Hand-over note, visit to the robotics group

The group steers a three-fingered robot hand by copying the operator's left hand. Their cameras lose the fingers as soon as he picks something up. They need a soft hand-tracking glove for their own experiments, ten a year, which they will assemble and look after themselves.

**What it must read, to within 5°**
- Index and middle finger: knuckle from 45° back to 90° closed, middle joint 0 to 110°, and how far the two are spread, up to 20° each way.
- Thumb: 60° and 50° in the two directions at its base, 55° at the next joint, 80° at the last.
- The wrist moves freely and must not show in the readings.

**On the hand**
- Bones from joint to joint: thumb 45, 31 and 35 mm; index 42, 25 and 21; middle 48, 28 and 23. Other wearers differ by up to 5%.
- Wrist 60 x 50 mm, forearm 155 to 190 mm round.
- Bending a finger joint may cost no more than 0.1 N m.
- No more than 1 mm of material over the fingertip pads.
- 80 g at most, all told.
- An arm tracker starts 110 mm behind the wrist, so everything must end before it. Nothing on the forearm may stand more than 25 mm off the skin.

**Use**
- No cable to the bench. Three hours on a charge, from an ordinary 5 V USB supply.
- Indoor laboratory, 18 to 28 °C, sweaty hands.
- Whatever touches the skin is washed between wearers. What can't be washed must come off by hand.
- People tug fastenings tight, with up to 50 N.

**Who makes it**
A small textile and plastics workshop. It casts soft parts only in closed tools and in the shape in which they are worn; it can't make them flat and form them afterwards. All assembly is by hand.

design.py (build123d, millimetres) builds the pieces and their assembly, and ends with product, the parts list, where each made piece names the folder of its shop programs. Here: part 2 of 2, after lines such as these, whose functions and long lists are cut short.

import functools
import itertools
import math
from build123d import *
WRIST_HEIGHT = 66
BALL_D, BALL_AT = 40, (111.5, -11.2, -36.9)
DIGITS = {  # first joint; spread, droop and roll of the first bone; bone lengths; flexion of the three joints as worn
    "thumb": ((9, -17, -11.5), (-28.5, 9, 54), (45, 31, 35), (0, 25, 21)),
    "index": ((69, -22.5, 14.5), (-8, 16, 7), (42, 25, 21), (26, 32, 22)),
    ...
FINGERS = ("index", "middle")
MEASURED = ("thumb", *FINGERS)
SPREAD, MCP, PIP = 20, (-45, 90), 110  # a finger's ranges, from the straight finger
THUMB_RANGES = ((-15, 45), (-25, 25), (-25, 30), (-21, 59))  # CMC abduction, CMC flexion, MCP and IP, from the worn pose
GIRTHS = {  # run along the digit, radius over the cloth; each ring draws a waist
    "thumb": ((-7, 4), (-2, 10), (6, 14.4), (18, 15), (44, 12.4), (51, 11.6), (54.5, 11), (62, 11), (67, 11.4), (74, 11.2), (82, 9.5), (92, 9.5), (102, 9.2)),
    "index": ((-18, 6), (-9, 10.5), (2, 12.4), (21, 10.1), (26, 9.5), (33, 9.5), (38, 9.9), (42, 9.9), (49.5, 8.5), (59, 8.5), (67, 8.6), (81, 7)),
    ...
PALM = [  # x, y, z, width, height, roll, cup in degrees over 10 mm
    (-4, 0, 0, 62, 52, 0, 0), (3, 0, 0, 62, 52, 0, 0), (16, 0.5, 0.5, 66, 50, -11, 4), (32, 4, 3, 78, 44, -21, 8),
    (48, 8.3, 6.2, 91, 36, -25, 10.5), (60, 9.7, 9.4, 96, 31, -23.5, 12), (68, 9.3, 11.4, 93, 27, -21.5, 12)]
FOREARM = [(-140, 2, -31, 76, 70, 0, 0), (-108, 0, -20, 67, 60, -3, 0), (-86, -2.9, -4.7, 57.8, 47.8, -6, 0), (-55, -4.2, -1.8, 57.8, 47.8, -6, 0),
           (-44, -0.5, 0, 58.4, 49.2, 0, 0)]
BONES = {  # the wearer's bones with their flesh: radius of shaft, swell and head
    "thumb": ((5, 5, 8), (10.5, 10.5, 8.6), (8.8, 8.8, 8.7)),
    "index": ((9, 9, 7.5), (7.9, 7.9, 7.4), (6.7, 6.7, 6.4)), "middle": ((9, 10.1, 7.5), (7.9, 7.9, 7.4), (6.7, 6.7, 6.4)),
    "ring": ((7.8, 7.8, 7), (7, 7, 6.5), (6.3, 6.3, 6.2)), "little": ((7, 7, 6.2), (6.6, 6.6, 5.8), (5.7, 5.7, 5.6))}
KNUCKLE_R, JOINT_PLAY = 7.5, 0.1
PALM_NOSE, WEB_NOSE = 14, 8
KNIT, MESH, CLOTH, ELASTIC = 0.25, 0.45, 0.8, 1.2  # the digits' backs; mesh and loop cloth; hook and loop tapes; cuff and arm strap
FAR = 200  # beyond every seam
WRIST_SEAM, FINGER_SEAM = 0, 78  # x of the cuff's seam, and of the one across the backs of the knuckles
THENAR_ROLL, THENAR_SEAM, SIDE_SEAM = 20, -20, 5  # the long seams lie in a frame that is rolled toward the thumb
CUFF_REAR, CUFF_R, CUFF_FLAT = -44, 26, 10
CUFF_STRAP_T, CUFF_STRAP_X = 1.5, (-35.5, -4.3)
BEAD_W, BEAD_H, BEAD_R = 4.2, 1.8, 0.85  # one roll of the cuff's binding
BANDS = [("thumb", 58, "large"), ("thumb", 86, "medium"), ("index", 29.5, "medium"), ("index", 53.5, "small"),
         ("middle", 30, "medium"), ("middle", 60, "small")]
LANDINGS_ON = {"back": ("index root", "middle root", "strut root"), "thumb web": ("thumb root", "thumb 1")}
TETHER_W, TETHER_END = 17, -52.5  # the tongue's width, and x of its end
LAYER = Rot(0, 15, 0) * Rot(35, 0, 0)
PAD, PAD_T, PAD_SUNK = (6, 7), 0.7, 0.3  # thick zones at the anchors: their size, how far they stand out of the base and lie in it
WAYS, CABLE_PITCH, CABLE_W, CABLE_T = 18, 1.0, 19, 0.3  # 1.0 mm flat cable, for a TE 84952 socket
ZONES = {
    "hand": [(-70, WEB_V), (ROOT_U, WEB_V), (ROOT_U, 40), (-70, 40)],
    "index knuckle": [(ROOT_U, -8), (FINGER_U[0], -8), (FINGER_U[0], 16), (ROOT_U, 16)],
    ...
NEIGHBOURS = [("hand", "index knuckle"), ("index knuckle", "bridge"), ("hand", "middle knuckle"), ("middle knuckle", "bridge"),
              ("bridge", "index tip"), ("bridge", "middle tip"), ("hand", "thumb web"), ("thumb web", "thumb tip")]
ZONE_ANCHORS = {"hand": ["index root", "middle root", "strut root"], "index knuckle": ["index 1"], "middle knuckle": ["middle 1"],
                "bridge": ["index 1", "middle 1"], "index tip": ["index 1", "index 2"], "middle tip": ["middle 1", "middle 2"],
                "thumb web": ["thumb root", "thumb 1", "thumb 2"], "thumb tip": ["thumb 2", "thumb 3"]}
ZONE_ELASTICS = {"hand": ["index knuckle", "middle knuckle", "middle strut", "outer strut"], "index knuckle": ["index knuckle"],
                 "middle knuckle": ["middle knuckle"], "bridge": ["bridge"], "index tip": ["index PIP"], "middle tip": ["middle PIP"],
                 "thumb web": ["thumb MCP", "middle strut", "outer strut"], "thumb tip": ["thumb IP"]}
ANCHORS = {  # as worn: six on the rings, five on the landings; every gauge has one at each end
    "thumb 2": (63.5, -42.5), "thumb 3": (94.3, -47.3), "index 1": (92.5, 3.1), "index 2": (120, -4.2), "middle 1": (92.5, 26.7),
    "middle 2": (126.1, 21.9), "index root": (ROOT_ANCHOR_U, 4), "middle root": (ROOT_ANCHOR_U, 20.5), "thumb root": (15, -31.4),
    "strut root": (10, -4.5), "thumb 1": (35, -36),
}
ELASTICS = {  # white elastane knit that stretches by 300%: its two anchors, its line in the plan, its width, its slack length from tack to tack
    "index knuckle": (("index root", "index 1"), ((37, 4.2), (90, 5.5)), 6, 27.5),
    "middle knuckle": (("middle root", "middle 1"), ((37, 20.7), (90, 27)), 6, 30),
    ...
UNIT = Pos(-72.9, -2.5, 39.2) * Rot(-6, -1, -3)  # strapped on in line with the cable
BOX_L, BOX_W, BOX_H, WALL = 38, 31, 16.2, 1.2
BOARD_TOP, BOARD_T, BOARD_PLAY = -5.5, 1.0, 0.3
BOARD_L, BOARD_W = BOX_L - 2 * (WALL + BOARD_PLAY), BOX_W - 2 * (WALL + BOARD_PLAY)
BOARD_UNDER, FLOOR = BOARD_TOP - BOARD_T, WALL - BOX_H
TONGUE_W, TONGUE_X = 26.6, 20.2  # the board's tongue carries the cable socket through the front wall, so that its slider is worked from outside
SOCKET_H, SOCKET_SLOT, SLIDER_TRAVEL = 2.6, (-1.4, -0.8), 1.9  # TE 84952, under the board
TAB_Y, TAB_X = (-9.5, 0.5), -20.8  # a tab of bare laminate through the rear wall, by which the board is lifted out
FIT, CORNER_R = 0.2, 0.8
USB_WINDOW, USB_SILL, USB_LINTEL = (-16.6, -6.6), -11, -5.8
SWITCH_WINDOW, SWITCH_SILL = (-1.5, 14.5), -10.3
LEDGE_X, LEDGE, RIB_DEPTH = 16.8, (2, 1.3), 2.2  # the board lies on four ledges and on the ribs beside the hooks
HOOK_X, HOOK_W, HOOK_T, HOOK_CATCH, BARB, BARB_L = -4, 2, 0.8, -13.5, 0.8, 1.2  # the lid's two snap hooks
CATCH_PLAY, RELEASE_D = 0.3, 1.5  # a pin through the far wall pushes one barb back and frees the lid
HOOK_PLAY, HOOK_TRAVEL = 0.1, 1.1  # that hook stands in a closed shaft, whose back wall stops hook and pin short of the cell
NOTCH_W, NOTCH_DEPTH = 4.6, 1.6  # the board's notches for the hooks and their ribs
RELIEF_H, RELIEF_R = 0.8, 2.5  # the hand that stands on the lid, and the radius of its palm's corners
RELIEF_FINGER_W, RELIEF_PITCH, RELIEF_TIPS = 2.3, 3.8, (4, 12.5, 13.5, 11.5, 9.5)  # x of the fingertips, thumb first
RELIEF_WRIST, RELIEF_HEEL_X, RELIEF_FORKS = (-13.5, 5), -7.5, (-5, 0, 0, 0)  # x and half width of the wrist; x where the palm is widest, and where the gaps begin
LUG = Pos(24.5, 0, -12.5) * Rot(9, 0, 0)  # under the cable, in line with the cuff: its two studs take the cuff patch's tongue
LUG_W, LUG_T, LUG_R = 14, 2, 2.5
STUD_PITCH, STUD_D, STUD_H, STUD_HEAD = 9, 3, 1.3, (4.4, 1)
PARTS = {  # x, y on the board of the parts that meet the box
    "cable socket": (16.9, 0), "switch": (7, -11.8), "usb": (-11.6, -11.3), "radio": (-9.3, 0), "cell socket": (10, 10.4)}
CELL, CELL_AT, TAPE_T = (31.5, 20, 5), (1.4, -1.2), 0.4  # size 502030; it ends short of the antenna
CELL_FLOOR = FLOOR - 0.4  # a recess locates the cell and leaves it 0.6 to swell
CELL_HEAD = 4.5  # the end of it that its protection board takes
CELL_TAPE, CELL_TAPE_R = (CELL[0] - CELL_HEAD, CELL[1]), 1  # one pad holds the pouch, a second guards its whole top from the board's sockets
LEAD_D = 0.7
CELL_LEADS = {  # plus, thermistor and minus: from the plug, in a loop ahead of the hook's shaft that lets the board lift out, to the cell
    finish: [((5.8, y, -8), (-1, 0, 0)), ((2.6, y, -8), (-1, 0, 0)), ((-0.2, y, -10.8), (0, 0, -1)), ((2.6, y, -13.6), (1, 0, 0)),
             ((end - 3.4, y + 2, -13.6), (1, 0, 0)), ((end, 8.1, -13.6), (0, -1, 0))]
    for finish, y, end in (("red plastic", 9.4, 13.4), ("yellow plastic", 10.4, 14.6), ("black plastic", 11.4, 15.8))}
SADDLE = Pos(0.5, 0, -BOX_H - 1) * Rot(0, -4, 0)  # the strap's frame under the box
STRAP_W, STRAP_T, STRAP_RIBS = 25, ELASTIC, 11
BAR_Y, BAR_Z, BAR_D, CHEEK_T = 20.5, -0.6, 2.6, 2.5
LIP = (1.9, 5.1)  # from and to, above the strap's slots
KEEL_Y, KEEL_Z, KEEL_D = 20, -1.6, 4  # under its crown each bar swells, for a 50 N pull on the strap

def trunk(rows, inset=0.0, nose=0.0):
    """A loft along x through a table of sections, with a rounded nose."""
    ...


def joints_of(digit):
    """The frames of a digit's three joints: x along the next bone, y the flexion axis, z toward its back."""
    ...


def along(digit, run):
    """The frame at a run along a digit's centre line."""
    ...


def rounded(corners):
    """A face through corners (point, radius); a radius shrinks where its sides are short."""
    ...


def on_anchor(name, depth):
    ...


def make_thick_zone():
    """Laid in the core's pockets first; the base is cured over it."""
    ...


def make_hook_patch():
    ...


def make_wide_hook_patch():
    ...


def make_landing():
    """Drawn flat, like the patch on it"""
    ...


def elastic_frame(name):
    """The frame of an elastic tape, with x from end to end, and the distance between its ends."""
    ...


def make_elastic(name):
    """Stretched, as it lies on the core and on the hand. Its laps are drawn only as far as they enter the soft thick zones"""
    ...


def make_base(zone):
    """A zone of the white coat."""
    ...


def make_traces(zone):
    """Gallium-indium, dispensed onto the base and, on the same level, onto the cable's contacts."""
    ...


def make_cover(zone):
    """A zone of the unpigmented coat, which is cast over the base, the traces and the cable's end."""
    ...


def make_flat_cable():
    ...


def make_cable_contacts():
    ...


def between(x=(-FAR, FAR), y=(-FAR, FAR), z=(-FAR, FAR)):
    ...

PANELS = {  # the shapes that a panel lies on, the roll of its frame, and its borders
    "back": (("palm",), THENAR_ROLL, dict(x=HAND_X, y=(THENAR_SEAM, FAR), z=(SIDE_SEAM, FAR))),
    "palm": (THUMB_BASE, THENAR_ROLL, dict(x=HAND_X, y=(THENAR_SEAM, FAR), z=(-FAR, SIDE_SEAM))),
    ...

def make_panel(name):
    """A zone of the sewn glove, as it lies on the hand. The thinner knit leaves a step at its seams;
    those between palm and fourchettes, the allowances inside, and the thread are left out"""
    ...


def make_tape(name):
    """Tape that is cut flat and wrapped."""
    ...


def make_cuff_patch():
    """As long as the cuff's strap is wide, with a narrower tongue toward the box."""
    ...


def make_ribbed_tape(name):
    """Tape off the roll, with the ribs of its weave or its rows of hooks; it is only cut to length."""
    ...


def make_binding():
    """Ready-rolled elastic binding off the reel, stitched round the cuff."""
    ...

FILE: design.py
# ================================================================ pieces of the wrist unit
def block(x, y, z):
    """A box by its faces, for the part that is being built."""
    return between(sorted(x), sorted(y), sorted(z))


def notches(shrink=0.0):
    """The openings that the board's sockets and its tab come down into, each with its sill and the lower edge of the lid's skirt."""
    front, near, rear = (BOX_L / 2 - WALL, BOX_L / 2), (-BOX_W / 2, WALL - BOX_W / 2), (-BOX_L / 2, WALL - BOX_L / 2)
    return [(front, (shrink - TONGUE_W / 2 - FIT, TONGUE_W / 2 + FIT - shrink), BOARD_UNDER - SOCKET_H - FIT, BOARD_TOP + FIT),
            ((USB_WINDOW[0] + shrink, USB_WINDOW[1] - shrink), near, USB_SILL, USB_LINTEL),
            (rear, (TAB_Y[0] - BOARD_PLAY + shrink, TAB_Y[1] + BOARD_PLAY - shrink), BOARD_UNDER, BOARD_TOP + FIT)]


def stud():
    with BuildPart() as part:
        with BuildSketch():
            Circle(STUD_D / 2)
        extrude(amount=STUD_H)
        with BuildSketch(Plane.XY.offset(STUD_H)):
            Circle(STUD_HEAD[0] / 2)
        extrude(amount=STUD_HEAD[1])
        chamfer(part.faces().sort_by(Axis.Z)[-1].edges(), STUD_HEAD[1] / 2)
    return part.part


def make_box():
    inner_y, shaft, button = BOX_W / 2 - WALL, (HOOK_W + 2 * FIT, HOOK_PLAY + HOOK_T + HOOK_TRAVEL), stud()
    with BuildPart() as box:
        with BuildSketch(Plane.XY.offset(-BOX_H)):
            RectangleRounded(BOX_L, BOX_W, CORNER_R)
        extrude(amount=BOX_H - WALL)
        cheek_x = STRAP_W / 2 + 0.5
        with BuildSketch(Plane(SADDLE * Location(Plane.YZ)).offset(-cheek_x)):  # saddle
            Rectangle(BOX_W - 2, 2.4, align=(Align.CENTER, Align.MIN))
        extrude(amount=2 * cheek_x)
        for x in (-cheek_x - CHEEK_T, cheek_x):  # the strap lugs' cheeks
            with BuildSketch(Plane(SADDLE * Location(Plane.YZ)).offset(x)):
                Polygon((-BAR_Y - 2.6, -1.4), (-BAR_Y - 1, -3.8), (1.5 - BAR_Y, -3.8), (2 - BOX_W / 2, 0),
                        (BOX_W / 2 - 2, 0), (BAR_Y - 1.5, -3.8), (BAR_Y + 1, -3.8), (BAR_Y + 2.6, -1.4), (BOX_W / 2 + 1, LIP[1]), (-BOX_W / 2 - 1, LIP[1]), align=None)
            extrude(amount=CHEEK_T)
        with BuildSketch(Plane(SADDLE * Location(Plane.YZ)).offset(-cheek_x)):  # bars, and the lips over their slots
            with Locations((-BAR_Y, BAR_Z), (BAR_Y, BAR_Z)):
                Circle(BAR_D / 2)
            with Locations((-KEEL_Y, KEEL_Z), (KEEL_Y, KEEL_Z)):
                Circle(KEEL_D / 2)
            with Locations((0, sum(LIP) / 2)):
                Rectangle(BOX_W + 2, LIP[1] - LIP[0])
        extrude(amount=2 * cheek_x)
        with BuildSketch(Plane.XY.offset(FLOOR)):
            Rectangle(BOX_L - 2 * WALL, BOX_W - 2 * WALL)
            with GridLocations(2 * LEDGE_X, 2 * inner_y - LEDGE[1], 2, 2):
                Rectangle(*LEDGE, mode=Mode.SUBTRACT)
        extrude(amount=BOX_H, mode=Mode.SUBTRACT)
        with BuildSketch(Plane.XY.offset(BOARD_UNDER)):
            Rectangle(BOX_L - 2 * WALL, BOX_W - 2 * WALL)
        extrude(amount=BOX_H, mode=Mode.SUBTRACT)
        with BuildSketch(Plane.XY.offset(FLOOR)):
            with Locations(CELL_AT):
                Rectangle(CELL[0] + 1, CELL[1] + 1)
        extrude(amount=CELL_FLOOR - FLOOR, mode=Mode.SUBTRACT)
        add([block(x, y, (sill, 0)) for x, y, sill, _ in notches()], mode=Mode.SUBTRACT)
        add(block(SWITCH_WINDOW, (-BOX_W / 2, -inner_y), (SWITCH_SILL, 0)), mode=Mode.SUBTRACT)
        for side, window in ((-1, USB_WINDOW[1]), (1, SWITCH_WINDOW[0])):  # ribs behind the pillar between the windows
            flank = HOOK_X + side * (HOOK_W / 2 + FIT)
            add(block((flank, window), (-inner_y, RIB_DEPTH - inner_y), (FLOOR, BOARD_UNDER)))
            add(block((flank, HOOK_X + side * (NOTCH_W / 2 - BOARD_PLAY)), (-inner_y, NOTCH_DEPTH - inner_y), (BOARD_UNDER, -WALL)))
        with Locations((HOOK_X, 0, FLOOR)):  # pockets for the lid's barbs, behind the lips
            Box(HOOK_W + 2 * FIT, 2 * (inner_y + BARB + 0.1), HOOK_CATCH + CATCH_PLAY - FLOOR, align=(Align.CENTER, Align.CENTER, Align.MIN), mode=Mode.SUBTRACT)
        with BuildSketch(Plane.XY.offset(FLOOR)):  # the shaft round the far hook, closed from the floor up to the board
            with Locations((HOOK_X, inner_y)):
                Rectangle(shaft[0] + 2 * WALL, shaft[1] + WALL, align=(Align.CENTER, Align.MAX))
                Rectangle(*shaft, align=(Align.CENTER, Align.MAX), mode=Mode.SUBTRACT)
        extrude(amount=BOARD_UNDER - FLOOR)
        with BuildSketch(Plane(LUG)):  # the lug and its studs
            with Locations((LUG_R, 0)):
                Rectangle(LUG.position.X + LUG_R - BOX_L / 2, LUG_W, align=(Align.MAX, Align.CENTER))
            fillet(vertices().group_by(Axis.X)[-1], LUG_R)
        extrude(amount=-LUG_T)
        with Locations([LUG * Pos(0, side * STUD_PITCH / 2) for side in (-1, 1)]):
            add(button)
        with BuildSketch(Plane.XZ.offset(-inner_y)):
            with Locations((HOOK_X, HOOK_CATCH - BARB_L / 2)):
                Circle(RELEASE_D / 2)
        extrude(amount=-2 * WALL, mode=Mode.SUBTRACT)
    return box.part


def hand_figure():
    """A palm that narrows to the wrist, with a thumb and four fingers."""
    (wrist_x, wrist), side, knuckles = RELIEF_WRIST, 2 * RELIEF_PITCH + RELIEF_FINGER_W / 2, min(RELIEF_TIPS) - RELIEF_FINGER_W
    half = [(knuckles, side), (RELIEF_HEEL_X, side), (wrist_x, wrist)]
    with BuildSketch() as figure:
        Polygon(*half, *((x, -y) for x, y in half[::-1]), align=None)
        fillet(figure.vertices().filter_by_position(Axis.X, -FAR, 0), RELIEF_R)
        for k, tip in enumerate(RELIEF_TIPS):
            with Locations((tip / 2, (k - 2) * RELIEF_PITCH)):
                SlotOverall(tip, RELIEF_FINGER_W)
        with Locations([(fork + BOX_L / 2, (k - 1.5) * RELIEF_PITCH) for k, fork in enumerate(RELIEF_FORKS)]):
            SlotOverall(BOX_L, RELIEF_PITCH - RELIEF_FINGER_W, mode=Mode.SUBTRACT)
    return figure.face()


def make_lid():
    hook_y, figure = BOX_W / 2 - WALL - HOOK_PLAY, hand_figure()
    with BuildPart() as lid:
        with BuildSketch():
            RectangleRounded(BOX_L, BOX_W, CORNER_R)
        extrude(amount=-WALL)
        chamfer(lid.faces().sort_by(Axis.Z)[-1].edges(), 0.3)
        add([block(x, y, (lintel, -WALL)) for x, y, _, lintel in notches(FIT)])
        with BuildSketch(Plane.XY.offset(-WALL)):  # posts that locate the lid and hold the board down
            with GridLocations(2 * LEDGE_X - FIT, 2 * hook_y - 1.6, 2, 2):
                Rectangle(LEDGE[0] - FIT, 1.4)
        extrude(amount=BOARD_TOP + WALL + 0.1)
        with BuildSketch(Plane.YZ.offset(HOOK_X)):
            Polygon((hook_y - HOOK_T, -WALL), (hook_y - HOOK_T, HOOK_CATCH - BARB_L), (hook_y, HOOK_CATCH - BARB_L), (hook_y + BARB, HOOK_CATCH - 0.2),
                    (hook_y + BARB, HOOK_CATCH), (hook_y, HOOK_CATCH), (hook_y, -WALL), align=None)
            mirror(about=Plane.YZ)
        extrude(amount=HOOK_W / 2, both=True)
        extrude(figure, amount=RELIEF_H)
    return lid.part


def board_outline():
    x, y, tongue, notch = BOARD_L / 2, BOARD_W / 2, TONGUE_W / 2, NOTCH_W / 2
    half = [(-x, y), (HOOK_X - notch, y), (HOOK_X - notch, y - NOTCH_DEPTH), (HOOK_X + notch, y - NOTCH_DEPTH), (HOOK_X + notch, y), (x, y), (x, tongue), (TONGUE_X, tongue)]
    tab = [(-x, TAB_Y[0]), (TAB_X, TAB_Y[0]), (TAB_X, TAB_Y[1]), (-x, TAB_Y[1])]
    return rounded([(p, 0.5) for p in [*half, *((a, -b) for a, b in half[::-1]), *tab]])


def make_board():
    with BuildPart() as board:
        extrude(board_outline(), amount=BOARD_T)
    return board.part


def cable_way():
    return block((0.3, 4.6), (-CABLE_W / 2 - FIT, CABLE_W / 2 + FIT), SOCKET_SLOT)


def make_cable_socket():
    """TE 1-84952-8, 18 ways at 1.0 mm, for a 0.3 mm cable; it hangs under the board, and its mouth faces +x."""
    with BuildPart() as socket:
        add(block((-0.8, 3.7), (-11.95, 11.95), (-SOCKET_H, 0)))
        add(cable_way(), mode=Mode.SUBTRACT)
    return socket.part


def make_cable_slider():
    """The socket's lock, pushed home; two fingernails draw it out by its ears."""
    with BuildPart() as slider:
        add(block((3.7, 4.6), (-12.95, 12.95), (-SOCKET_H, -0.1)))
        add(cable_way(), mode=Mode.SUBTRACT)
    return slider.part


def make_usb_socket():
    """USB Micro-B receptacle, opening 6.9 x 1.85; its mouth faces -y."""
    with BuildPart() as socket:
        with BuildSketch(Plane.XZ.offset(-2.1)):
            Polygon((-3.75, -2.45), (3.75, -2.45), (3.75, -0.9), (2.85, 0), (-2.85, 0), (-3.75, -0.9), align=None)
        extrude(amount=5.5)
        with BuildSketch(Plane.XZ.offset(-0.6)):
            Polygon((-3.45, -2.15), (3.45, -2.15), (3.45, -1.05), (2.7, -0.3), (-2.7, -0.3), (-3.45, -1.05), align=None)
            with Locations((0, -1.55)):
                Rectangle(5, 0.6, mode=Mode.SUBTRACT)
        extrude(amount=4, mode=Mode.SUBTRACT)
    return socket.part


def make_switch():
    with BuildPart() as switch:
        add(block((-3.35, 3.35), (-1.6, 1), (0, 1.4)))
    return switch.part


def make_switch_knob():
    with BuildPart() as knob:
        add(block((0.1, 1.4), (-3.2, -1.6), (0.2, 1.2)))
    return knob.part


def make_radio():
    """Raytac MDBT42Q, 16 x 10 x 2.2, under the board and wholly inside the box; its antenna end points to -x."""
    with BuildPart() as radio:
        add(block((-8, 8), (-5, 5), (-0.8, 0)))
        add(block((-3.2, 7.3), (-4.3, 4.3), (-2.2, -0.8)))
    return radio.part


def make_cell_socket():
    """JST SH, three ways; its mouth faces -x."""
    with BuildPart() as socket:
        add(block((-2.6, 1.7), (-2.5, 2.5), (-2.9, 0)))
        add(block((-2.6, 0.6), (-2, 2), (-2.5, -0.4)), mode=Mode.SUBTRACT)
    return socket.part


def make_cell_plug():
    with BuildPart() as plug:
        add(block((-2.6, 0.6), (-2.01, 2.01), (-2.5, -0.4)))  # its friction lock is 0.02 tight
        add(block((-4.2, -2.6), (-2.5, 2.5), (-2.8, -0.1)))
    return plug.part


def make_cell():
    """The pouch, with its protection board at +x."""
    length, width, thick = CELL
    with BuildPart() as cell:
        add(block((-length / 2, length / 2 - CELL_HEAD), (-width / 2, width / 2), (0, thick)))
        fillet(cell.edges().filter_by(Axis.X), 0.3 * thick)
        add(block((length / 2 - CELL_HEAD, length / 2), (0.75 - width / 2, width / 2 - 0.75), (0.7, thick - 0.7)))
    return cell.part


def make_cell_tape():
    with BuildPart() as tape:
        with BuildSketch():
            RectangleRounded(*CELL_TAPE, CELL_TAPE_R)
        extrude(amount=TAPE_T)
    return tape.part


# ================================================================ the wearer and the ball, which are not supplied
def bone(digit, k, socket):
    """One bone along x, from its neck to its round head."""
    length, (shaft, swell, head) = DIGITS[digit][2][k], BONES[digit][k]
    length -= GIRTHS[digit][-1][1] if k == 2 else 0
    with BuildPart() as part:
        with BuildSketch():
            with BuildLine():
                Polyline((length + head, 0), (0, 0), (0, 0.55 * shaft), (min(8.5, length / 2), shaft), (length * 0.72, shaft), (length * 0.84, swell), (length, head))
                RadiusArc((length, head), (length + head, 0), head)
            make_face()
            if socket:
                Circle((BONES[digit][k - 1][-1] if k else KNUCKLE_R) + JOINT_PLAY, mode=Mode.SUBTRACT)
        revolve(axis=Axis.X)
    return part.part


def make_bones(digit, first, last):
    """The bones of a digit that move as one, in the frame of the first."""
    with BuildPart() as part:
        add([bone(digit, k, k == first).moved(joints_of(digit)[first].inverse() * joints_of(digit)[k]) for k in range(first, last + 1)])
    return part.part


def make_knuckle():
    with BuildPart() as knuckle:
        Sphere(KNUCKLE_R)
    return knuckle.part


def make_arm():
    under = 2 * (CLOTH + JOINT_PLAY)
    with BuildPart() as arm:
        add(trunk(FOREARM + [(x, y, z, width - under, height - under, roll, cup) for x, y, z, width, height, roll, cup in PALM], nose=PALM_NOSE - 2))
        add([bone(digit, k, False).moved(joints_of(digit)[k]) for digit in ("ring", "little") for k in range(3)])
        for digit in MEASURED:
            with Locations(joints_of(digit)[0]):
                Sphere(KNUCKLE_R + JOINT_PLAY, mode=Mode.SUBTRACT)
            with Locations(joints_of(digit)[0] * Pos(3, 0, 0) * Rot(0, 90, 0)):
                Cone(6, 22, 30, align=(Align.CENTER, Align.CENTER, Align.MIN), mode=Mode.SUBTRACT)
    return arm.part


def make_ball():
    with BuildPart() as ball:
        Sphere(BALL_D / 2)
    return ball.part


# ================================================================ where the pieces lie
HAND = Pos(0, 0, WRIST_HEIGHT)
SHEET, THENAR, ACROSS = HAND * LAYER, HAND * Rot(THENAR_ROLL, 0, 0), Location(Plane.YZ)
WRIST_UNIT = HAND * UNIT
RING_ANCHORS, HAND_ANCHORS = list(ANCHORS)[:len(BANDS)], list(ANCHORS)[len(BANDS):]


def on_cuff(rear, front):
    return HAND * Pos((rear + front) / 2, 0, 0) * ACROSS


def on_bone(digit, k):
    return HAND * joints_of(digit)[k]


def on_board(part, z):
    return WRIST_UNIT * Pos(*PARTS[part], z)


def bands_of(size):
    return [HAND * along(digit, run) * ACROSS for digit, run, band in BANDS if band == size]


def way_in(frame, way):
    return list((frame * Pos(way)).position - frame.position)


def hinge(name, on, moves, frame, way, low, high):
    """One of the wearer's joints."""
    return {"name": name, "type": "hinge", "on": on, "moves": moves, "at": list(frame.position), "axis": way_in(frame, way), "range": [low, high], "holds_by": "hand"}


def finger_joints(digit):
    """Spread and flexion at the knuckle, and flexion of the middle joint, counted from the worn pose."""
    knuckle, middle, _ = DIGITS[digit][3]
    return [hinge(f"{digit} MCP abduction", "hand", f"{digit} knuckle", on_bone(digit, 0) * Rot(0, -knuckle, 0), (0, 0, 1), -SPREAD, SPREAD),
            hinge(f"{digit} MCP flexion", f"{digit} knuckle", f"{digit} 1", on_bone(digit, 0), (0, 1, 0), MCP[0] - knuckle, MCP[1] - knuckle),
            hinge(f"{digit} PIP flexion", f"{digit} 1", f"{digit} 2", on_bone(digit, 1), (0, 1, 0), -middle, PIP - middle)]

def zone_copies(*zones):
    return [f"{part}, {zone}-1" for zone in zones for part in ("Sensor base", "Liquid-metal traces", "Sensor cover")]


def elastic_copies(*names):
    return [f"Gauge elastic, {name}-1" for name in names]


def panel_copies(*names):
    return [f"{name.capitalize()} panel-1" for name in names]


def made(name, material, finish, **more):
    return {name: {"folder": name.lower().replace(",", "").replace(" ", "_"), "material": material, "finish": finish, **more}}


if __name__ == "__main__":
    hook_patch, landing, thick_zone, knuckle, cell_tape = make_hook_patch(), make_landing(), make_thick_zone(), make_knuckle(), make_cell_tape()
    wide_hook_patch, binding, medium_band, small_band = make_wide_hook_patch(), make_binding(), make_tape("medium band"), make_tape("small band")
    assembly = Compound(children=[
        HAND * make_arm(),  # Forearm and palm-1
        *[on_bone(digit, 0) * knuckle for digit in MEASURED],  # Knuckle
        on_bone("thumb", 0) * make_bones("thumb", 0, 0),  # Thumb metacarpal-1
        on_bone("thumb", 1) * make_bones("thumb", 1, 1),  # Thumb first bone-1
        on_bone("thumb", 2) * make_bones("thumb", 2, 2),  # Thumb end bone-1
        on_bone("index", 0) * make_bones("index", 0, 0),  # Index first bone-1
        on_bone("index", 1) * make_bones("index", 1, 2),  # Index end bones-1
        on_bone("middle", 0) * make_bones("middle", 0, 0),  # Middle first bone-1
        on_bone("middle", 1) * make_bones("middle", 1, 2),  # Middle end bones-1
        HAND * Pos(BALL_AT) * make_ball(),  # Ball-1
        THENAR * make_panel("back"),  # Back panel-1
        THENAR * make_panel("palm"),  # Palm panel-1
        THENAR * make_panel("thumb web"),  # Thumb web panel-1
        HAND * make_panel("thumb tip"),  # Thumb tip panel-1
        HAND * make_panel("index knuckle"),  # Index knuckle panel-1
        HAND * make_panel("index tip"),  # Index tip panel-1
        HAND * make_panel("middle knuckle"),  # Middle knuckle panel-1
        HAND * make_panel("middle tip"),  # Middle tip panel-1
        HAND * make_panel("outer fingers"),  # Outer fingers panel-1
        on_cuff(CUFF_REAR, WRIST_SEAM) * make_tape("cuff"),  # Cuff-1
        on_cuff(*CUFF_STRAP_X) * make_tape("cuff strap"),  # Cuff strap-1
        on_cuff(*CUFF_STRAP_X) * make_tape("cuff hook tape"),  # Cuff hook tape-1
        on_cuff(WRIST_SEAM - BEAD_W, WRIST_SEAM) * Rot(0, 180, 0) * binding,  # Binding-1
        *[on_cuff(x, x + BEAD_W) * binding for x in (CUFF_REAR + BEAD_W, CUFF_REAR)],  # Binding
        bands_of("large")[0] * make_tape("large band"),  # Large anchor band-1
        *[place * medium_band for place in bands_of("medium")],  # Medium anchor band
        *[place * small_band for place in bands_of("small")],  # Small anchor band
        *[SHEET * on_anchor(name, -PAD_T) * thick_zone for name in ANCHORS],  # Thick zone of the sensor base
        *[SHEET * on_anchor(name, -PAD_T - CLOTH) * hook_patch for name in RING_ANCHORS],  # Hook patch
        *[SHEET * on_anchor(name, -PAD_T - CLOTH) * wide_hook_patch for name in HAND_ANCHORS],  # Wide hook patch
        *[SHEET * on_anchor(name, -PAD_T - 2 * CLOTH) * landing for name in HAND_ANCHORS],  # Landing
        on_cuff(TETHER_END, CUFF_STRAP_X[1]) * make_cuff_patch(),  # Cuff patch-1
        SHEET * elastic_frame("index knuckle")[0] * make_elastic("index knuckle"),  # Gauge elastic, index knuckle-1
        SHEET * elastic_frame("middle knuckle")[0] * make_elastic("middle knuckle"),  # Gauge elastic, middle knuckle-1
        SHEET * elastic_frame("index PIP")[0] * make_elastic("index PIP"),  # Gauge elastic, index PIP-1
        SHEET * elastic_frame("middle PIP")[0] * make_elastic("middle PIP"),  # Gauge elastic, middle PIP-1
        SHEET * elastic_frame("thumb MCP")[0] * make_elastic("thumb MCP"),  # Gauge elastic, thumb MCP-1
        SHEET * elastic_frame("thumb IP")[0] * make_elastic("thumb IP"),  # Gauge elastic, thumb IP-1
        SHEET * elastic_frame("bridge")[0] * make_elastic("bridge"),  # Gauge elastic, bridge-1
        SHEET * elastic_frame("middle strut")[0] * make_elastic("middle strut"),  # Gauge elastic, middle strut-1
        SHEET * elastic_frame("outer strut")[0] * make_elastic("outer strut"),  # Gauge elastic, outer strut-1
        SHEET * make_base("hand"),  # Sensor base, hand-1
        SHEET * make_traces("hand"),  # Liquid-metal traces, hand-1
        SHEET * make_cover("hand"),  # Sensor cover, hand-1
        SHEET * make_base("index knuckle"),  # Sensor base, index knuckle-1
        SHEET * make_traces("index knuckle"),  # Liquid-metal traces, index knuckle-1
        SHEET * make_cover("index knuckle"),  # Sensor cover, index knuckle-1
        SHEET * make_base("index tip"),  # Sensor base, index tip-1
        SHEET * make_traces("index tip"),  # Liquid-metal traces, index tip-1
        SHEET * make_cover("index tip"),  # Sensor cover, index tip-1
        SHEET * make_base("middle knuckle"),  # Sensor base, middle knuckle-1
        SHEET * make_traces("middle knuckle"),  # Liquid-metal traces, middle knuckle-1
        SHEET * make_cover("middle knuckle"),  # Sensor cover, middle knuckle-1
        SHEET * make_base("middle tip"),  # Sensor base, middle tip-1
        SHEET * make_traces("middle tip"),  # Liquid-metal traces, middle tip-1
        SHEET * make_cover("middle tip"),  # Sensor cover, middle tip-1
        SHEET * make_base("bridge"),  # Sensor base, bridge-1
        SHEET * make_traces("bridge"),  # Liquid-metal traces, bridge-1
        SHEET * make_cover("bridge"),  # Sensor cover, bridge-1
        SHEET * make_base("thumb web"),  # Sensor base, thumb web-1
        SHEET * make_traces("thumb web"),  # Liquid-metal traces, thumb web-1
        SHEET * make_cover("thumb web"),  # Sensor cover, thumb web-1
        SHEET * make_base("thumb tip"),  # Sensor base, thumb tip-1
        SHEET * make_traces("thumb tip"),  # Liquid-metal traces, thumb tip-1
        SHEET * make_cover("thumb tip"),  # Sensor cover, thumb tip-1
        SHEET * make_flat_cable(),  # Flat cable-1
        SHEET * make_cable_contacts(),  # Cable contacts-1
        WRIST_UNIT * make_box(),  # Box-1
        WRIST_UNIT * make_lid(),  # Lid-1
        WRIST_UNIT * SADDLE * ACROSS * make_ribbed_tape("arm strap"),  # Arm strap-1
        WRIST_UNIT * SADDLE * ACROSS * make_ribbed_tape("hook tape"),  # Hook tape-1
        WRIST_UNIT * SADDLE * ACROSS * make_tape("loop tape"),  # Loop tape-1
        WRIST_UNIT * Pos(0, 0, BOARD_UNDER) * make_board(),  # Board-1
        on_board("cable socket", BOARD_UNDER) * make_cable_socket(),  # Cable socket-1
        on_board("cable socket", BOARD_UNDER) * make_cable_slider(),  # Cable slider-1
        on_board("switch", BOARD_TOP) * make_switch(),  # Switch-1
        on_board("switch", BOARD_TOP) * make_switch_knob(),  # Switch knob-1
        on_board("usb", BOARD_UNDER) * make_usb_socket(),  # USB socket-1
        on_board("radio", BOARD_UNDER) * make_radio(),  # Radio module-1
        on_board("cell socket", BOARD_UNDER) * make_cell_socket(),  # Cell socket-1
        on_board("cell socket", BOARD_UNDER) * make_cell_plug(),  # Cell plug-1
        WRIST_UNIT * Pos(*CELL_AT, CELL_FLOOR + TAPE_T) * make_cell(),  # Cell-1
        *[WRIST_UNIT * Pos(CELL_AT[0] - CELL_HEAD / 2, CELL_AT[1], z) * cell_tape for z in (CELL_FLOOR, CELL_FLOOR + TAPE_T + CELL[2])],  # Cell tape
    ])

    WEARER = ["Forearm and palm", "Knuckle", "Thumb metacarpal", "Thumb first bone", "Thumb end bone", "Index first bone", "Index end bones",
              "Middle first bone", "Middle end bones"]
    PATCHES = {name: f"{piece}-{k}" for piece, names in (("Hook patch", RING_ANCHORS), ("Wide hook patch", HAND_ANCHORS)) for k, name in enumerate(names, 1)}
    RINGS = {"thumb 2": "Large anchor band-1", "thumb 3": "Medium anchor band-1", "index 1": "Medium anchor band-2", "index 2": "Small anchor band-1",
             "middle 1": "Medium anchor band-3", "middle 2": "Small anchor band-2"}
    LANDINGS = {name: f"Landing-{k}" for k, name in enumerate(HAND_ANCHORS, 1)}
    GRIPPED = {**RINGS, **LANDINGS}
    PADS = {name: f"Thick zone of the sensor base-{k}" for k, name in enumerate(ANCHORS, 1)}
    HELD = {name: [loops, PATCHES[name], PADS[name]] for name, loops in GRIPPED.items()}
    STRETCHED = {
        ("hand", "thumb 2", "thumb 1"): panel_copies("thumb web") + zone_copies("thumb web") + elastic_copies("outer strut"),
        ("hand", "thumb 1", "thumb 1"): elastic_copies("middle strut"), ("thumb 1", "thumb 2", "thumb 1"): elastic_copies("thumb MCP"),
        ("thumb 2", "thumb 3", "thumb 1"): panel_copies("thumb tip") + zone_copies("thumb tip") + elastic_copies("thumb IP"),
        **{("hand", f"{d} 1", f"{d} 1"): panel_copies(f"{d} knuckle") for d in FINGERS},
        **{(f"{d} 1", f"{d} 2", f"{d} 2"): panel_copies(f"{d} tip") for d in FINGERS},
        **{("hand", f"{d} 1", "middle knuckle"): zone_copies(f"{d} knuckle") + elastic_copies(f"{d} knuckle") for d in FINGERS},
        **{(f"{d} 1", f"{d} 2", "middle knuckle"): zone_copies(f"{d} tip") + elastic_copies(f"{d} PIP") for d in FINGERS},
        ("index 1", "middle 1", "middle knuckle"): zone_copies("bridge") + elastic_copies("bridge")}
    RIGID = {
        "hand": ["Forearm and palm-1"],
        "thumb base": ["Knuckle-1"], "thumb 1": ["Thumb metacarpal-1", *HELD["thumb root"], *HELD["thumb 1"]],
        "thumb 2": ["Thumb first bone-1", *HELD["thumb 2"]], "thumb 3": ["Thumb end bone-1", *HELD["thumb 3"]],
        "index knuckle": ["Knuckle-2"], "index 1": ["Index first bone-1", *HELD["index 1"]], "index 2": ["Index end bones-1", *HELD["index 2"]],
        "middle knuckle": ["Knuckle-3"], "middle 1": ["Middle first bone-1", *HELD["middle 1"]], "middle 2": ["Middle end bones-1", *HELD["middle 2"]],
        "ball": ["Ball-1"], "switch": ["Switch knob-1"], "cable lock": ["Cable slider-1"]}
    SEAMS = [("back", "palm"), ("thumb web", "thumb tip"), *((f"{d} knuckle", f"{d} tip") for d in FINGERS),
             *itertools.product(("back", "palm"), ("thumb web", "index knuckle", "middle knuckle", "outer fingers"))]
    AXES = [
        hinge("thumb CMC abduction", "hand", "thumb base", on_bone("thumb", 0), (0, 0, -1), *THUMB_RANGES[0]),
        hinge("thumb CMC flexion", "thumb base", "thumb 1", on_bone("thumb", 0), (0, 1, 0), *THUMB_RANGES[1]),
        hinge("thumb MCP flexion", "thumb 1", "thumb 2", on_bone("thumb", 1), (0, 1, 0), *THUMB_RANGES[2]),
        hinge("thumb IP flexion", "thumb 2", "thumb 3", on_bone("thumb", 2), (0, 1, 0), *THUMB_RANGES[3]),
        *finger_joints("index"), *finger_joints("middle")]
    HOLD = (0,) * len(AXES)
    POSES = [
        (8, -2, 8, 16, 3, 5, 18, 5, 8, 11), (8, -8, 0, 6, -19, 5, -10, -18, 2, -1), HOLD,
        (0, 0, 0, 0, -4, -26, -28, 0, 0, 0), HOLD, (0, 0, 0, 0, 0, 0, 0, 6, -26, -36), HOLD]
    UP, DOWN, LID_WAY, BALL_WAY = list(Plane(SHEET).z_dir), list(-Plane(SHEET).z_dir), list(Plane(WRIST_UNIT).z_dir), [0.45, 0, -0.89]
    FLAT_CABLE = "flat flexible cable, 18 ways, 1.0 mm pitch, 50 long, contacts on the same face"
    CABLE_SOCKET = "FFC socket with slide lock TE 1-84952-8, 18 ways"
    BOARD_PARTS = ["Cable socket-1", "Switch-1", "USB socket-1", "Radio module-1", "Cell socket-1"]

    product = {
        "name": "Stretchable hand-tracking glove",
        "yearly": 10,
        "pieces": {
            **{name: {"bought": "wearer's left hand, not supplied", "prop": True, "finish": "#c9a08a rubber", **({} if " end " in name else {"material": "silicone"})} for name in WEARER},
            "Ball": {"bought": "table-tennis ball 40 mm, not supplied", "prop": True, "finish": "white plastic", "grams": 2.7},
            **{k: v for name in PANELS for k, v in made(f"{name.capitalize()} panel", "fabric", "black fabric").items()},
            **{k: v for name in ("Cuff", "Cuff strap", "Cuff hook tape", "Binding", "Large anchor band", "Medium anchor band", "Small anchor band", "Hook patch",
                                 "Wide hook patch", "Landing", "Cuff patch", "Arm strap", "Hook tape", "Loop tape") for k, v in made(name, "fabric", "black fabric").items()},
            **{k: v for name in ELASTICS for k, v in made(f"Gauge elastic, {name}", "fabric", "white fabric").items()},
            # The silicone of base, cover and thick zones is the platinum-cure grade of Shore 00-30
            **{k: v for zone in ZONES for k, v in made(f"Sensor base, {zone}", "silicone", "#f3f1ef rubber").items()},
            # The cover is milky silicone, through which the traces show faintly
            **{k: v for zone in ZONES for k, v in made(f"Sensor cover, {zone}", "silicone", "translucent white plastic").items()},
            # The alloy is bought by the gram; the layer's own program prints it, with an air dispenser over a tilting table.
            **{f"Liquid-metal traces, {zone}": {"bought": "eutectic gallium-indium, dispensed", "finish": "#c9cbce paint", "flexible": True, "grams": round(make_traces(zone).volume * 0.00625, 2)} for zone in ZONES},
            "Flat cable": {"bought": FLAT_CABLE, "finish": "white plastic", "grams": 0.6, "flexible": True},
            "Cable contacts": {"bought": FLAT_CABLE, "finish": "copper", "grams": 0.04},
            **made("Box", "PA12", "black plastic"), **made("Lid", "PA12", "black plastic"), **made("Board", "FR4", "green plastic"),
            **made("Thick zone of the sensor base", "silicone", "#f3f1ef rubber"), **made("Cell tape", "foam", "white foam"),
            "Cable socket": {"bought": CABLE_SOCKET, "finish": "white plastic", "grams": 0.4},
            "Cable slider": {"bought": CABLE_SOCKET, "finish": "#e6dcc3 plastic", "grams": 0.1},
            "Switch": {"bought": "slide switch PCM12, 0.3 A 6 V", "finish": "steel", "grams": 0.1},
            "Switch knob": {"bought": "slide switch PCM12, 0.3 A 6 V", "finish": "black plastic", "grams": 0.01},
            "USB socket": {"bought": "USB Micro-B receptacle Molex 105017-0001", "finish": "steel", "grams": 0.3},
            "Radio module": {"bought": "Bluetooth module Raytac MDBT42Q, 3.3 V", "finish": "green plastic", "grams": 0.6},
            "Cell socket": {"bought": "JST SH socket SM03B, 3 ways", "finish": "white plastic", "grams": 0.05},
            "Cell plug": {"bought": "JST SH plug SHR-03V, 3 ways", "finish": "white plastic", "grams": 0.05},
            "Cell": {"bought": "lithium polymer pouch cell 502030, 3.7 V 250 mAh, with protection board and 10k NTC thermistor, three leads", "finish": "aluminium", "grams": 6},
        },
        "bodies": {body: rigid + [copy for key, copies in STRETCHED.items() if key[2] == body for copy in copies] for body, rigid in RIGID.items()},
        "joins": [
            *([*panel_copies(*pair), "sew"] for pair in SEAMS),
            *([part, "Cuff-1", "sew"] for part in ("Back panel-1", "Palm panel-1", "Cuff strap-1", "Binding-1", "Binding-2", "Binding-3")),
            *([LANDINGS[name], *panel_copies(panel), "sew"] for panel, names in LANDINGS_ON.items() for name in names),
            ["Hook tape-1", "Arm strap-1", "sew"], ["Loop tape-1", "Arm strap-1", "sew"],
            ["Cuff hook tape-1", "Cuff strap-1", "sew"],  # under the free end; it grips the strap's own loop face, and only the strap's back is sewn to the cuff
            *([cover, under, "overmould"] for *unders, cover in map(zone_copies, ZONES) for under in unders),
            *([f"{coat}, {zone}-1", f"{coat}, {before}-1", "overmould"] for before, zone in NEIGHBOURS for coat in ("Sensor base", "Sensor cover")),
            *([f"{coat}, hand-1", "Flat cable-1", "overmould"] for coat in ("Sensor base", "Sensor cover")),
            ["Flat cable-1", "Cable socket-1", "clamp"],  # by the socket's own slide lock
            ["Cuff patch-1", "Box-1", "snap"],  # its two buttonholes are pressed over the studs' heads
            *([part, "Board-1", "solder"] for part in BOARD_PARTS),
            ["Cell tape-1", "Box-1", "glue"], ["Cell-1", "Cell tape-1", "glue"], ["Cell tape-2", "Cell-1", "glue"],
            ["Lid-1", "Box-1", "snap"],
            ["Cell plug-1", "Cell socket-1", "press"],  # a keyed plug with a friction lock, which pulls out by hand
            *([PATCHES[name], GRIPPED[name], "sew"] for name in ANCHORS), ["Cuff patch-1", "Cuff strap-1", "sew"],
            # Each ring is wrapped tight and closes on itself with hook-and-loop
            *([ring, *panel_copies(f"{digit} tip"), "tie"] for ring, (digit, _, _) in zip(RINGS.values(), BANDS)),
            *([zone_copies(zone)[0], *elastic_copies(name), "overmould"] for zone, names in ZONE_ELASTICS.items() for name in names),
            *([zone_copies(zone)[0], PADS[name], "overmould"] for zone, names in ZONE_ANCHORS.items() for name in names),
            # Bar tacks go through tapes, thick zone and patch, before any silicone is cast.
            *([*elastic_copies(name), PADS[anchor], "sew"] for name, (anchors, *_) in ELASTICS.items() for anchor in anchors),
            *([PADS[name], PATCHES[name], "sew"] for name in ANCHORS),
            ["Cuff patch-1", "Sensor base, hand-1", "glue"],  # instant adhesive on primed silicone
        ],
        "joints": [
            *AXES,
            {"name": "ball", "type": "slide", "on": "thumb 3", "moves": "ball", "at": list((HAND * Pos(BALL_AT)).position), "axis": BALL_WAY, "range": [0, 60], "loose": True},
            {"name": "switch", "type": "slide", "on": "hand", "moves": "switch", "at": list(on_board("switch", BOARD_TOP).position), "axis": [-1, 0, 0], "range": [0, 1.5], "holds_by": ["Switch-1", "Switch knob-1"]},
            {"name": "cable lock", "type": "slide", "on": "hand", "moves": "cable lock", "at": list(on_board("cable socket", BOARD_UNDER).position),
             "axis": way_in(WRIST_UNIT, (1, 0, 0)), "range": [0, SLIDER_TRAVEL], "holds_by": ["Cable socket-1", "Cable slider-1"]},
        ],
        "slings": [[copy, first, second] for (first, second, _), copies in STRETCHED.items() for copy in copies],
        "drives": [],  # the wearer's muscles move every axis; the glove only measures them
        # The layer is built up on its core, each coat in one pour; the glove is pulled over the hand, the plug hangs on the cell's leads,
        # and hook and loop tape are sewn on before the strap is threaded
        "order": [
            {"group": "layer", "steps": [
                {"put": list(PATCHES.values())}, {"put": list(PADS.values()), "from": UP, "travel": 30},
                *({"put": elastic_copies(name), "from": UP, "travel": 30} for name in ELASTICS),
                *({"put": zone_copies(zone)[:1], "in_place": "poured"} for zone in ZONES),
                {"put": ["Flat cable-1", "Cable contacts-1"], "from": UP, "travel": 30},  # it is taped to the cavity and cast in with the base
                *({"put": zone_copies(zone)[1:2], "in_place": "poured"} for zone in ZONES),
                *({"put": zone_copies(zone)[2:], "in_place": "poured"} for zone in ZONES),
                {"put": ["Cuff patch-1"], "from": DOWN, "travel": 30}]},
            {"group": "glove", "steps": [
                {"put": ["Back panel-1"]}, {"put": ["Palm panel-1"], "from": [0, 0.35, -1], "travel": 60},
                {"put": ["Thumb web panel-1"], "from": [0, -1, -0.35], "travel": 60},
                *({"put": panel_copies(name), "from": [1, 0, 0], "travel": 100} for name in list(PANELS)[3:]),
                {"put": list(LANDINGS.values()), "from": UP, "travel": 30},
                {"put": ["Cuff-1"], "from": [-1, 0, 0], "travel": 60},
                *({"put": [name], "from": [-1, 0, 0], "travel": 60} for name in ("Binding-1", "Cuff strap-1", "Cuff hook tape-1", "Binding-2", "Binding-3"))]},
            {"group": "board", "steps": [
                {"put": ["Board-1"]}, {"put": ["Switch-1", "Switch knob-1"], "from": LID_WAY, "travel": 10},
                *({"put": parts, "from": [-a for a in LID_WAY], "travel": 10}
                  for parts in (["Cable socket-1", "Cable slider-1"], ["USB socket-1", "Radio module-1", "Cell socket-1"])),
                {"put": ["Cell plug-1"], "from": way_in(WRIST_UNIT, (-1, 0, 0)), "travel": 10}]},
            {"group": "wrist unit", "steps": [
                {"put": ["Box-1"]}, *({"put": [name], "from": LID_WAY, "travel": 25} for name in ("Cell tape-1", "Cell-1", "Cell tape-2", "@board", "Lid-1"))]},
            {"put": ["@glove"]},
            {"put": [copy for name in WEARER for copy in ([f"{name}-{k}" for k in range(1, 4)] if name == "Knuckle" else [f"{name}-1"])], "along": "Cuff-1"},
            {"put": list(RINGS.values()), "in_place": "wound"},
            {"put": ["@layer"], "from": UP, "travel": 80},
            {"put": ["@wrist unit"], "path": [way_in(WRIST_UNIT, (-8, 0, 0)), [0, 0, 40]]},  # shut; the tongue is buttoned on, then the cable is locked
            {"put": ["Arm strap-1"], "in_place": "threaded"}, *({"put": [name], "in_place": "wound"} for name in ("Hook tape-1", "Loop tape-1")),
            {"put": ["Ball-1"], "from": BALL_WAY, "travel": 60}],
        "show": [{"move": dict(zip((axis["name"] for axis in AXES), pose)), "seconds": 1} for pose in POSES],
        # Supply: the cell gives 3.7 V and 0.07 A through its protection board, two leads, the power path, the switch and a 3.3 V regulator.
        # USB 5 V feeds the load past the cell, and charges that at 0.12 A until it is full; the third lead brings the charger the cell's thermistor.
        # Each chain of three gauges has its own 10 mA source and four-input converter, over six ways of the flat cable. There is no motor, brake or fan.
        "cables": [{"d": LEAD_D, "finish": finish, "through": [["hand", list((WRIST_UNIT * Pos(point)).position), way_in(WRIST_UNIT, way)] for point, way in path]}
                   for finish, path in CELL_LEADS.items()],
        "tools": [{"on": tip, "at": list((HAND * along(digit, sum(DIGITS[digit][2]))).position), "payload_kg": 0.003}
                  for digit, tip in zip(MEASURED, ("Thumb end bone-1", "Index end bones-1", "Middle end bones-1"))],
        "spec": {"grams": 70, "volts": 3.7, "watts": 0.26, "run_hours": 3},
        "stands": False, "mounted": ["Forearm and palm-1"],
    }
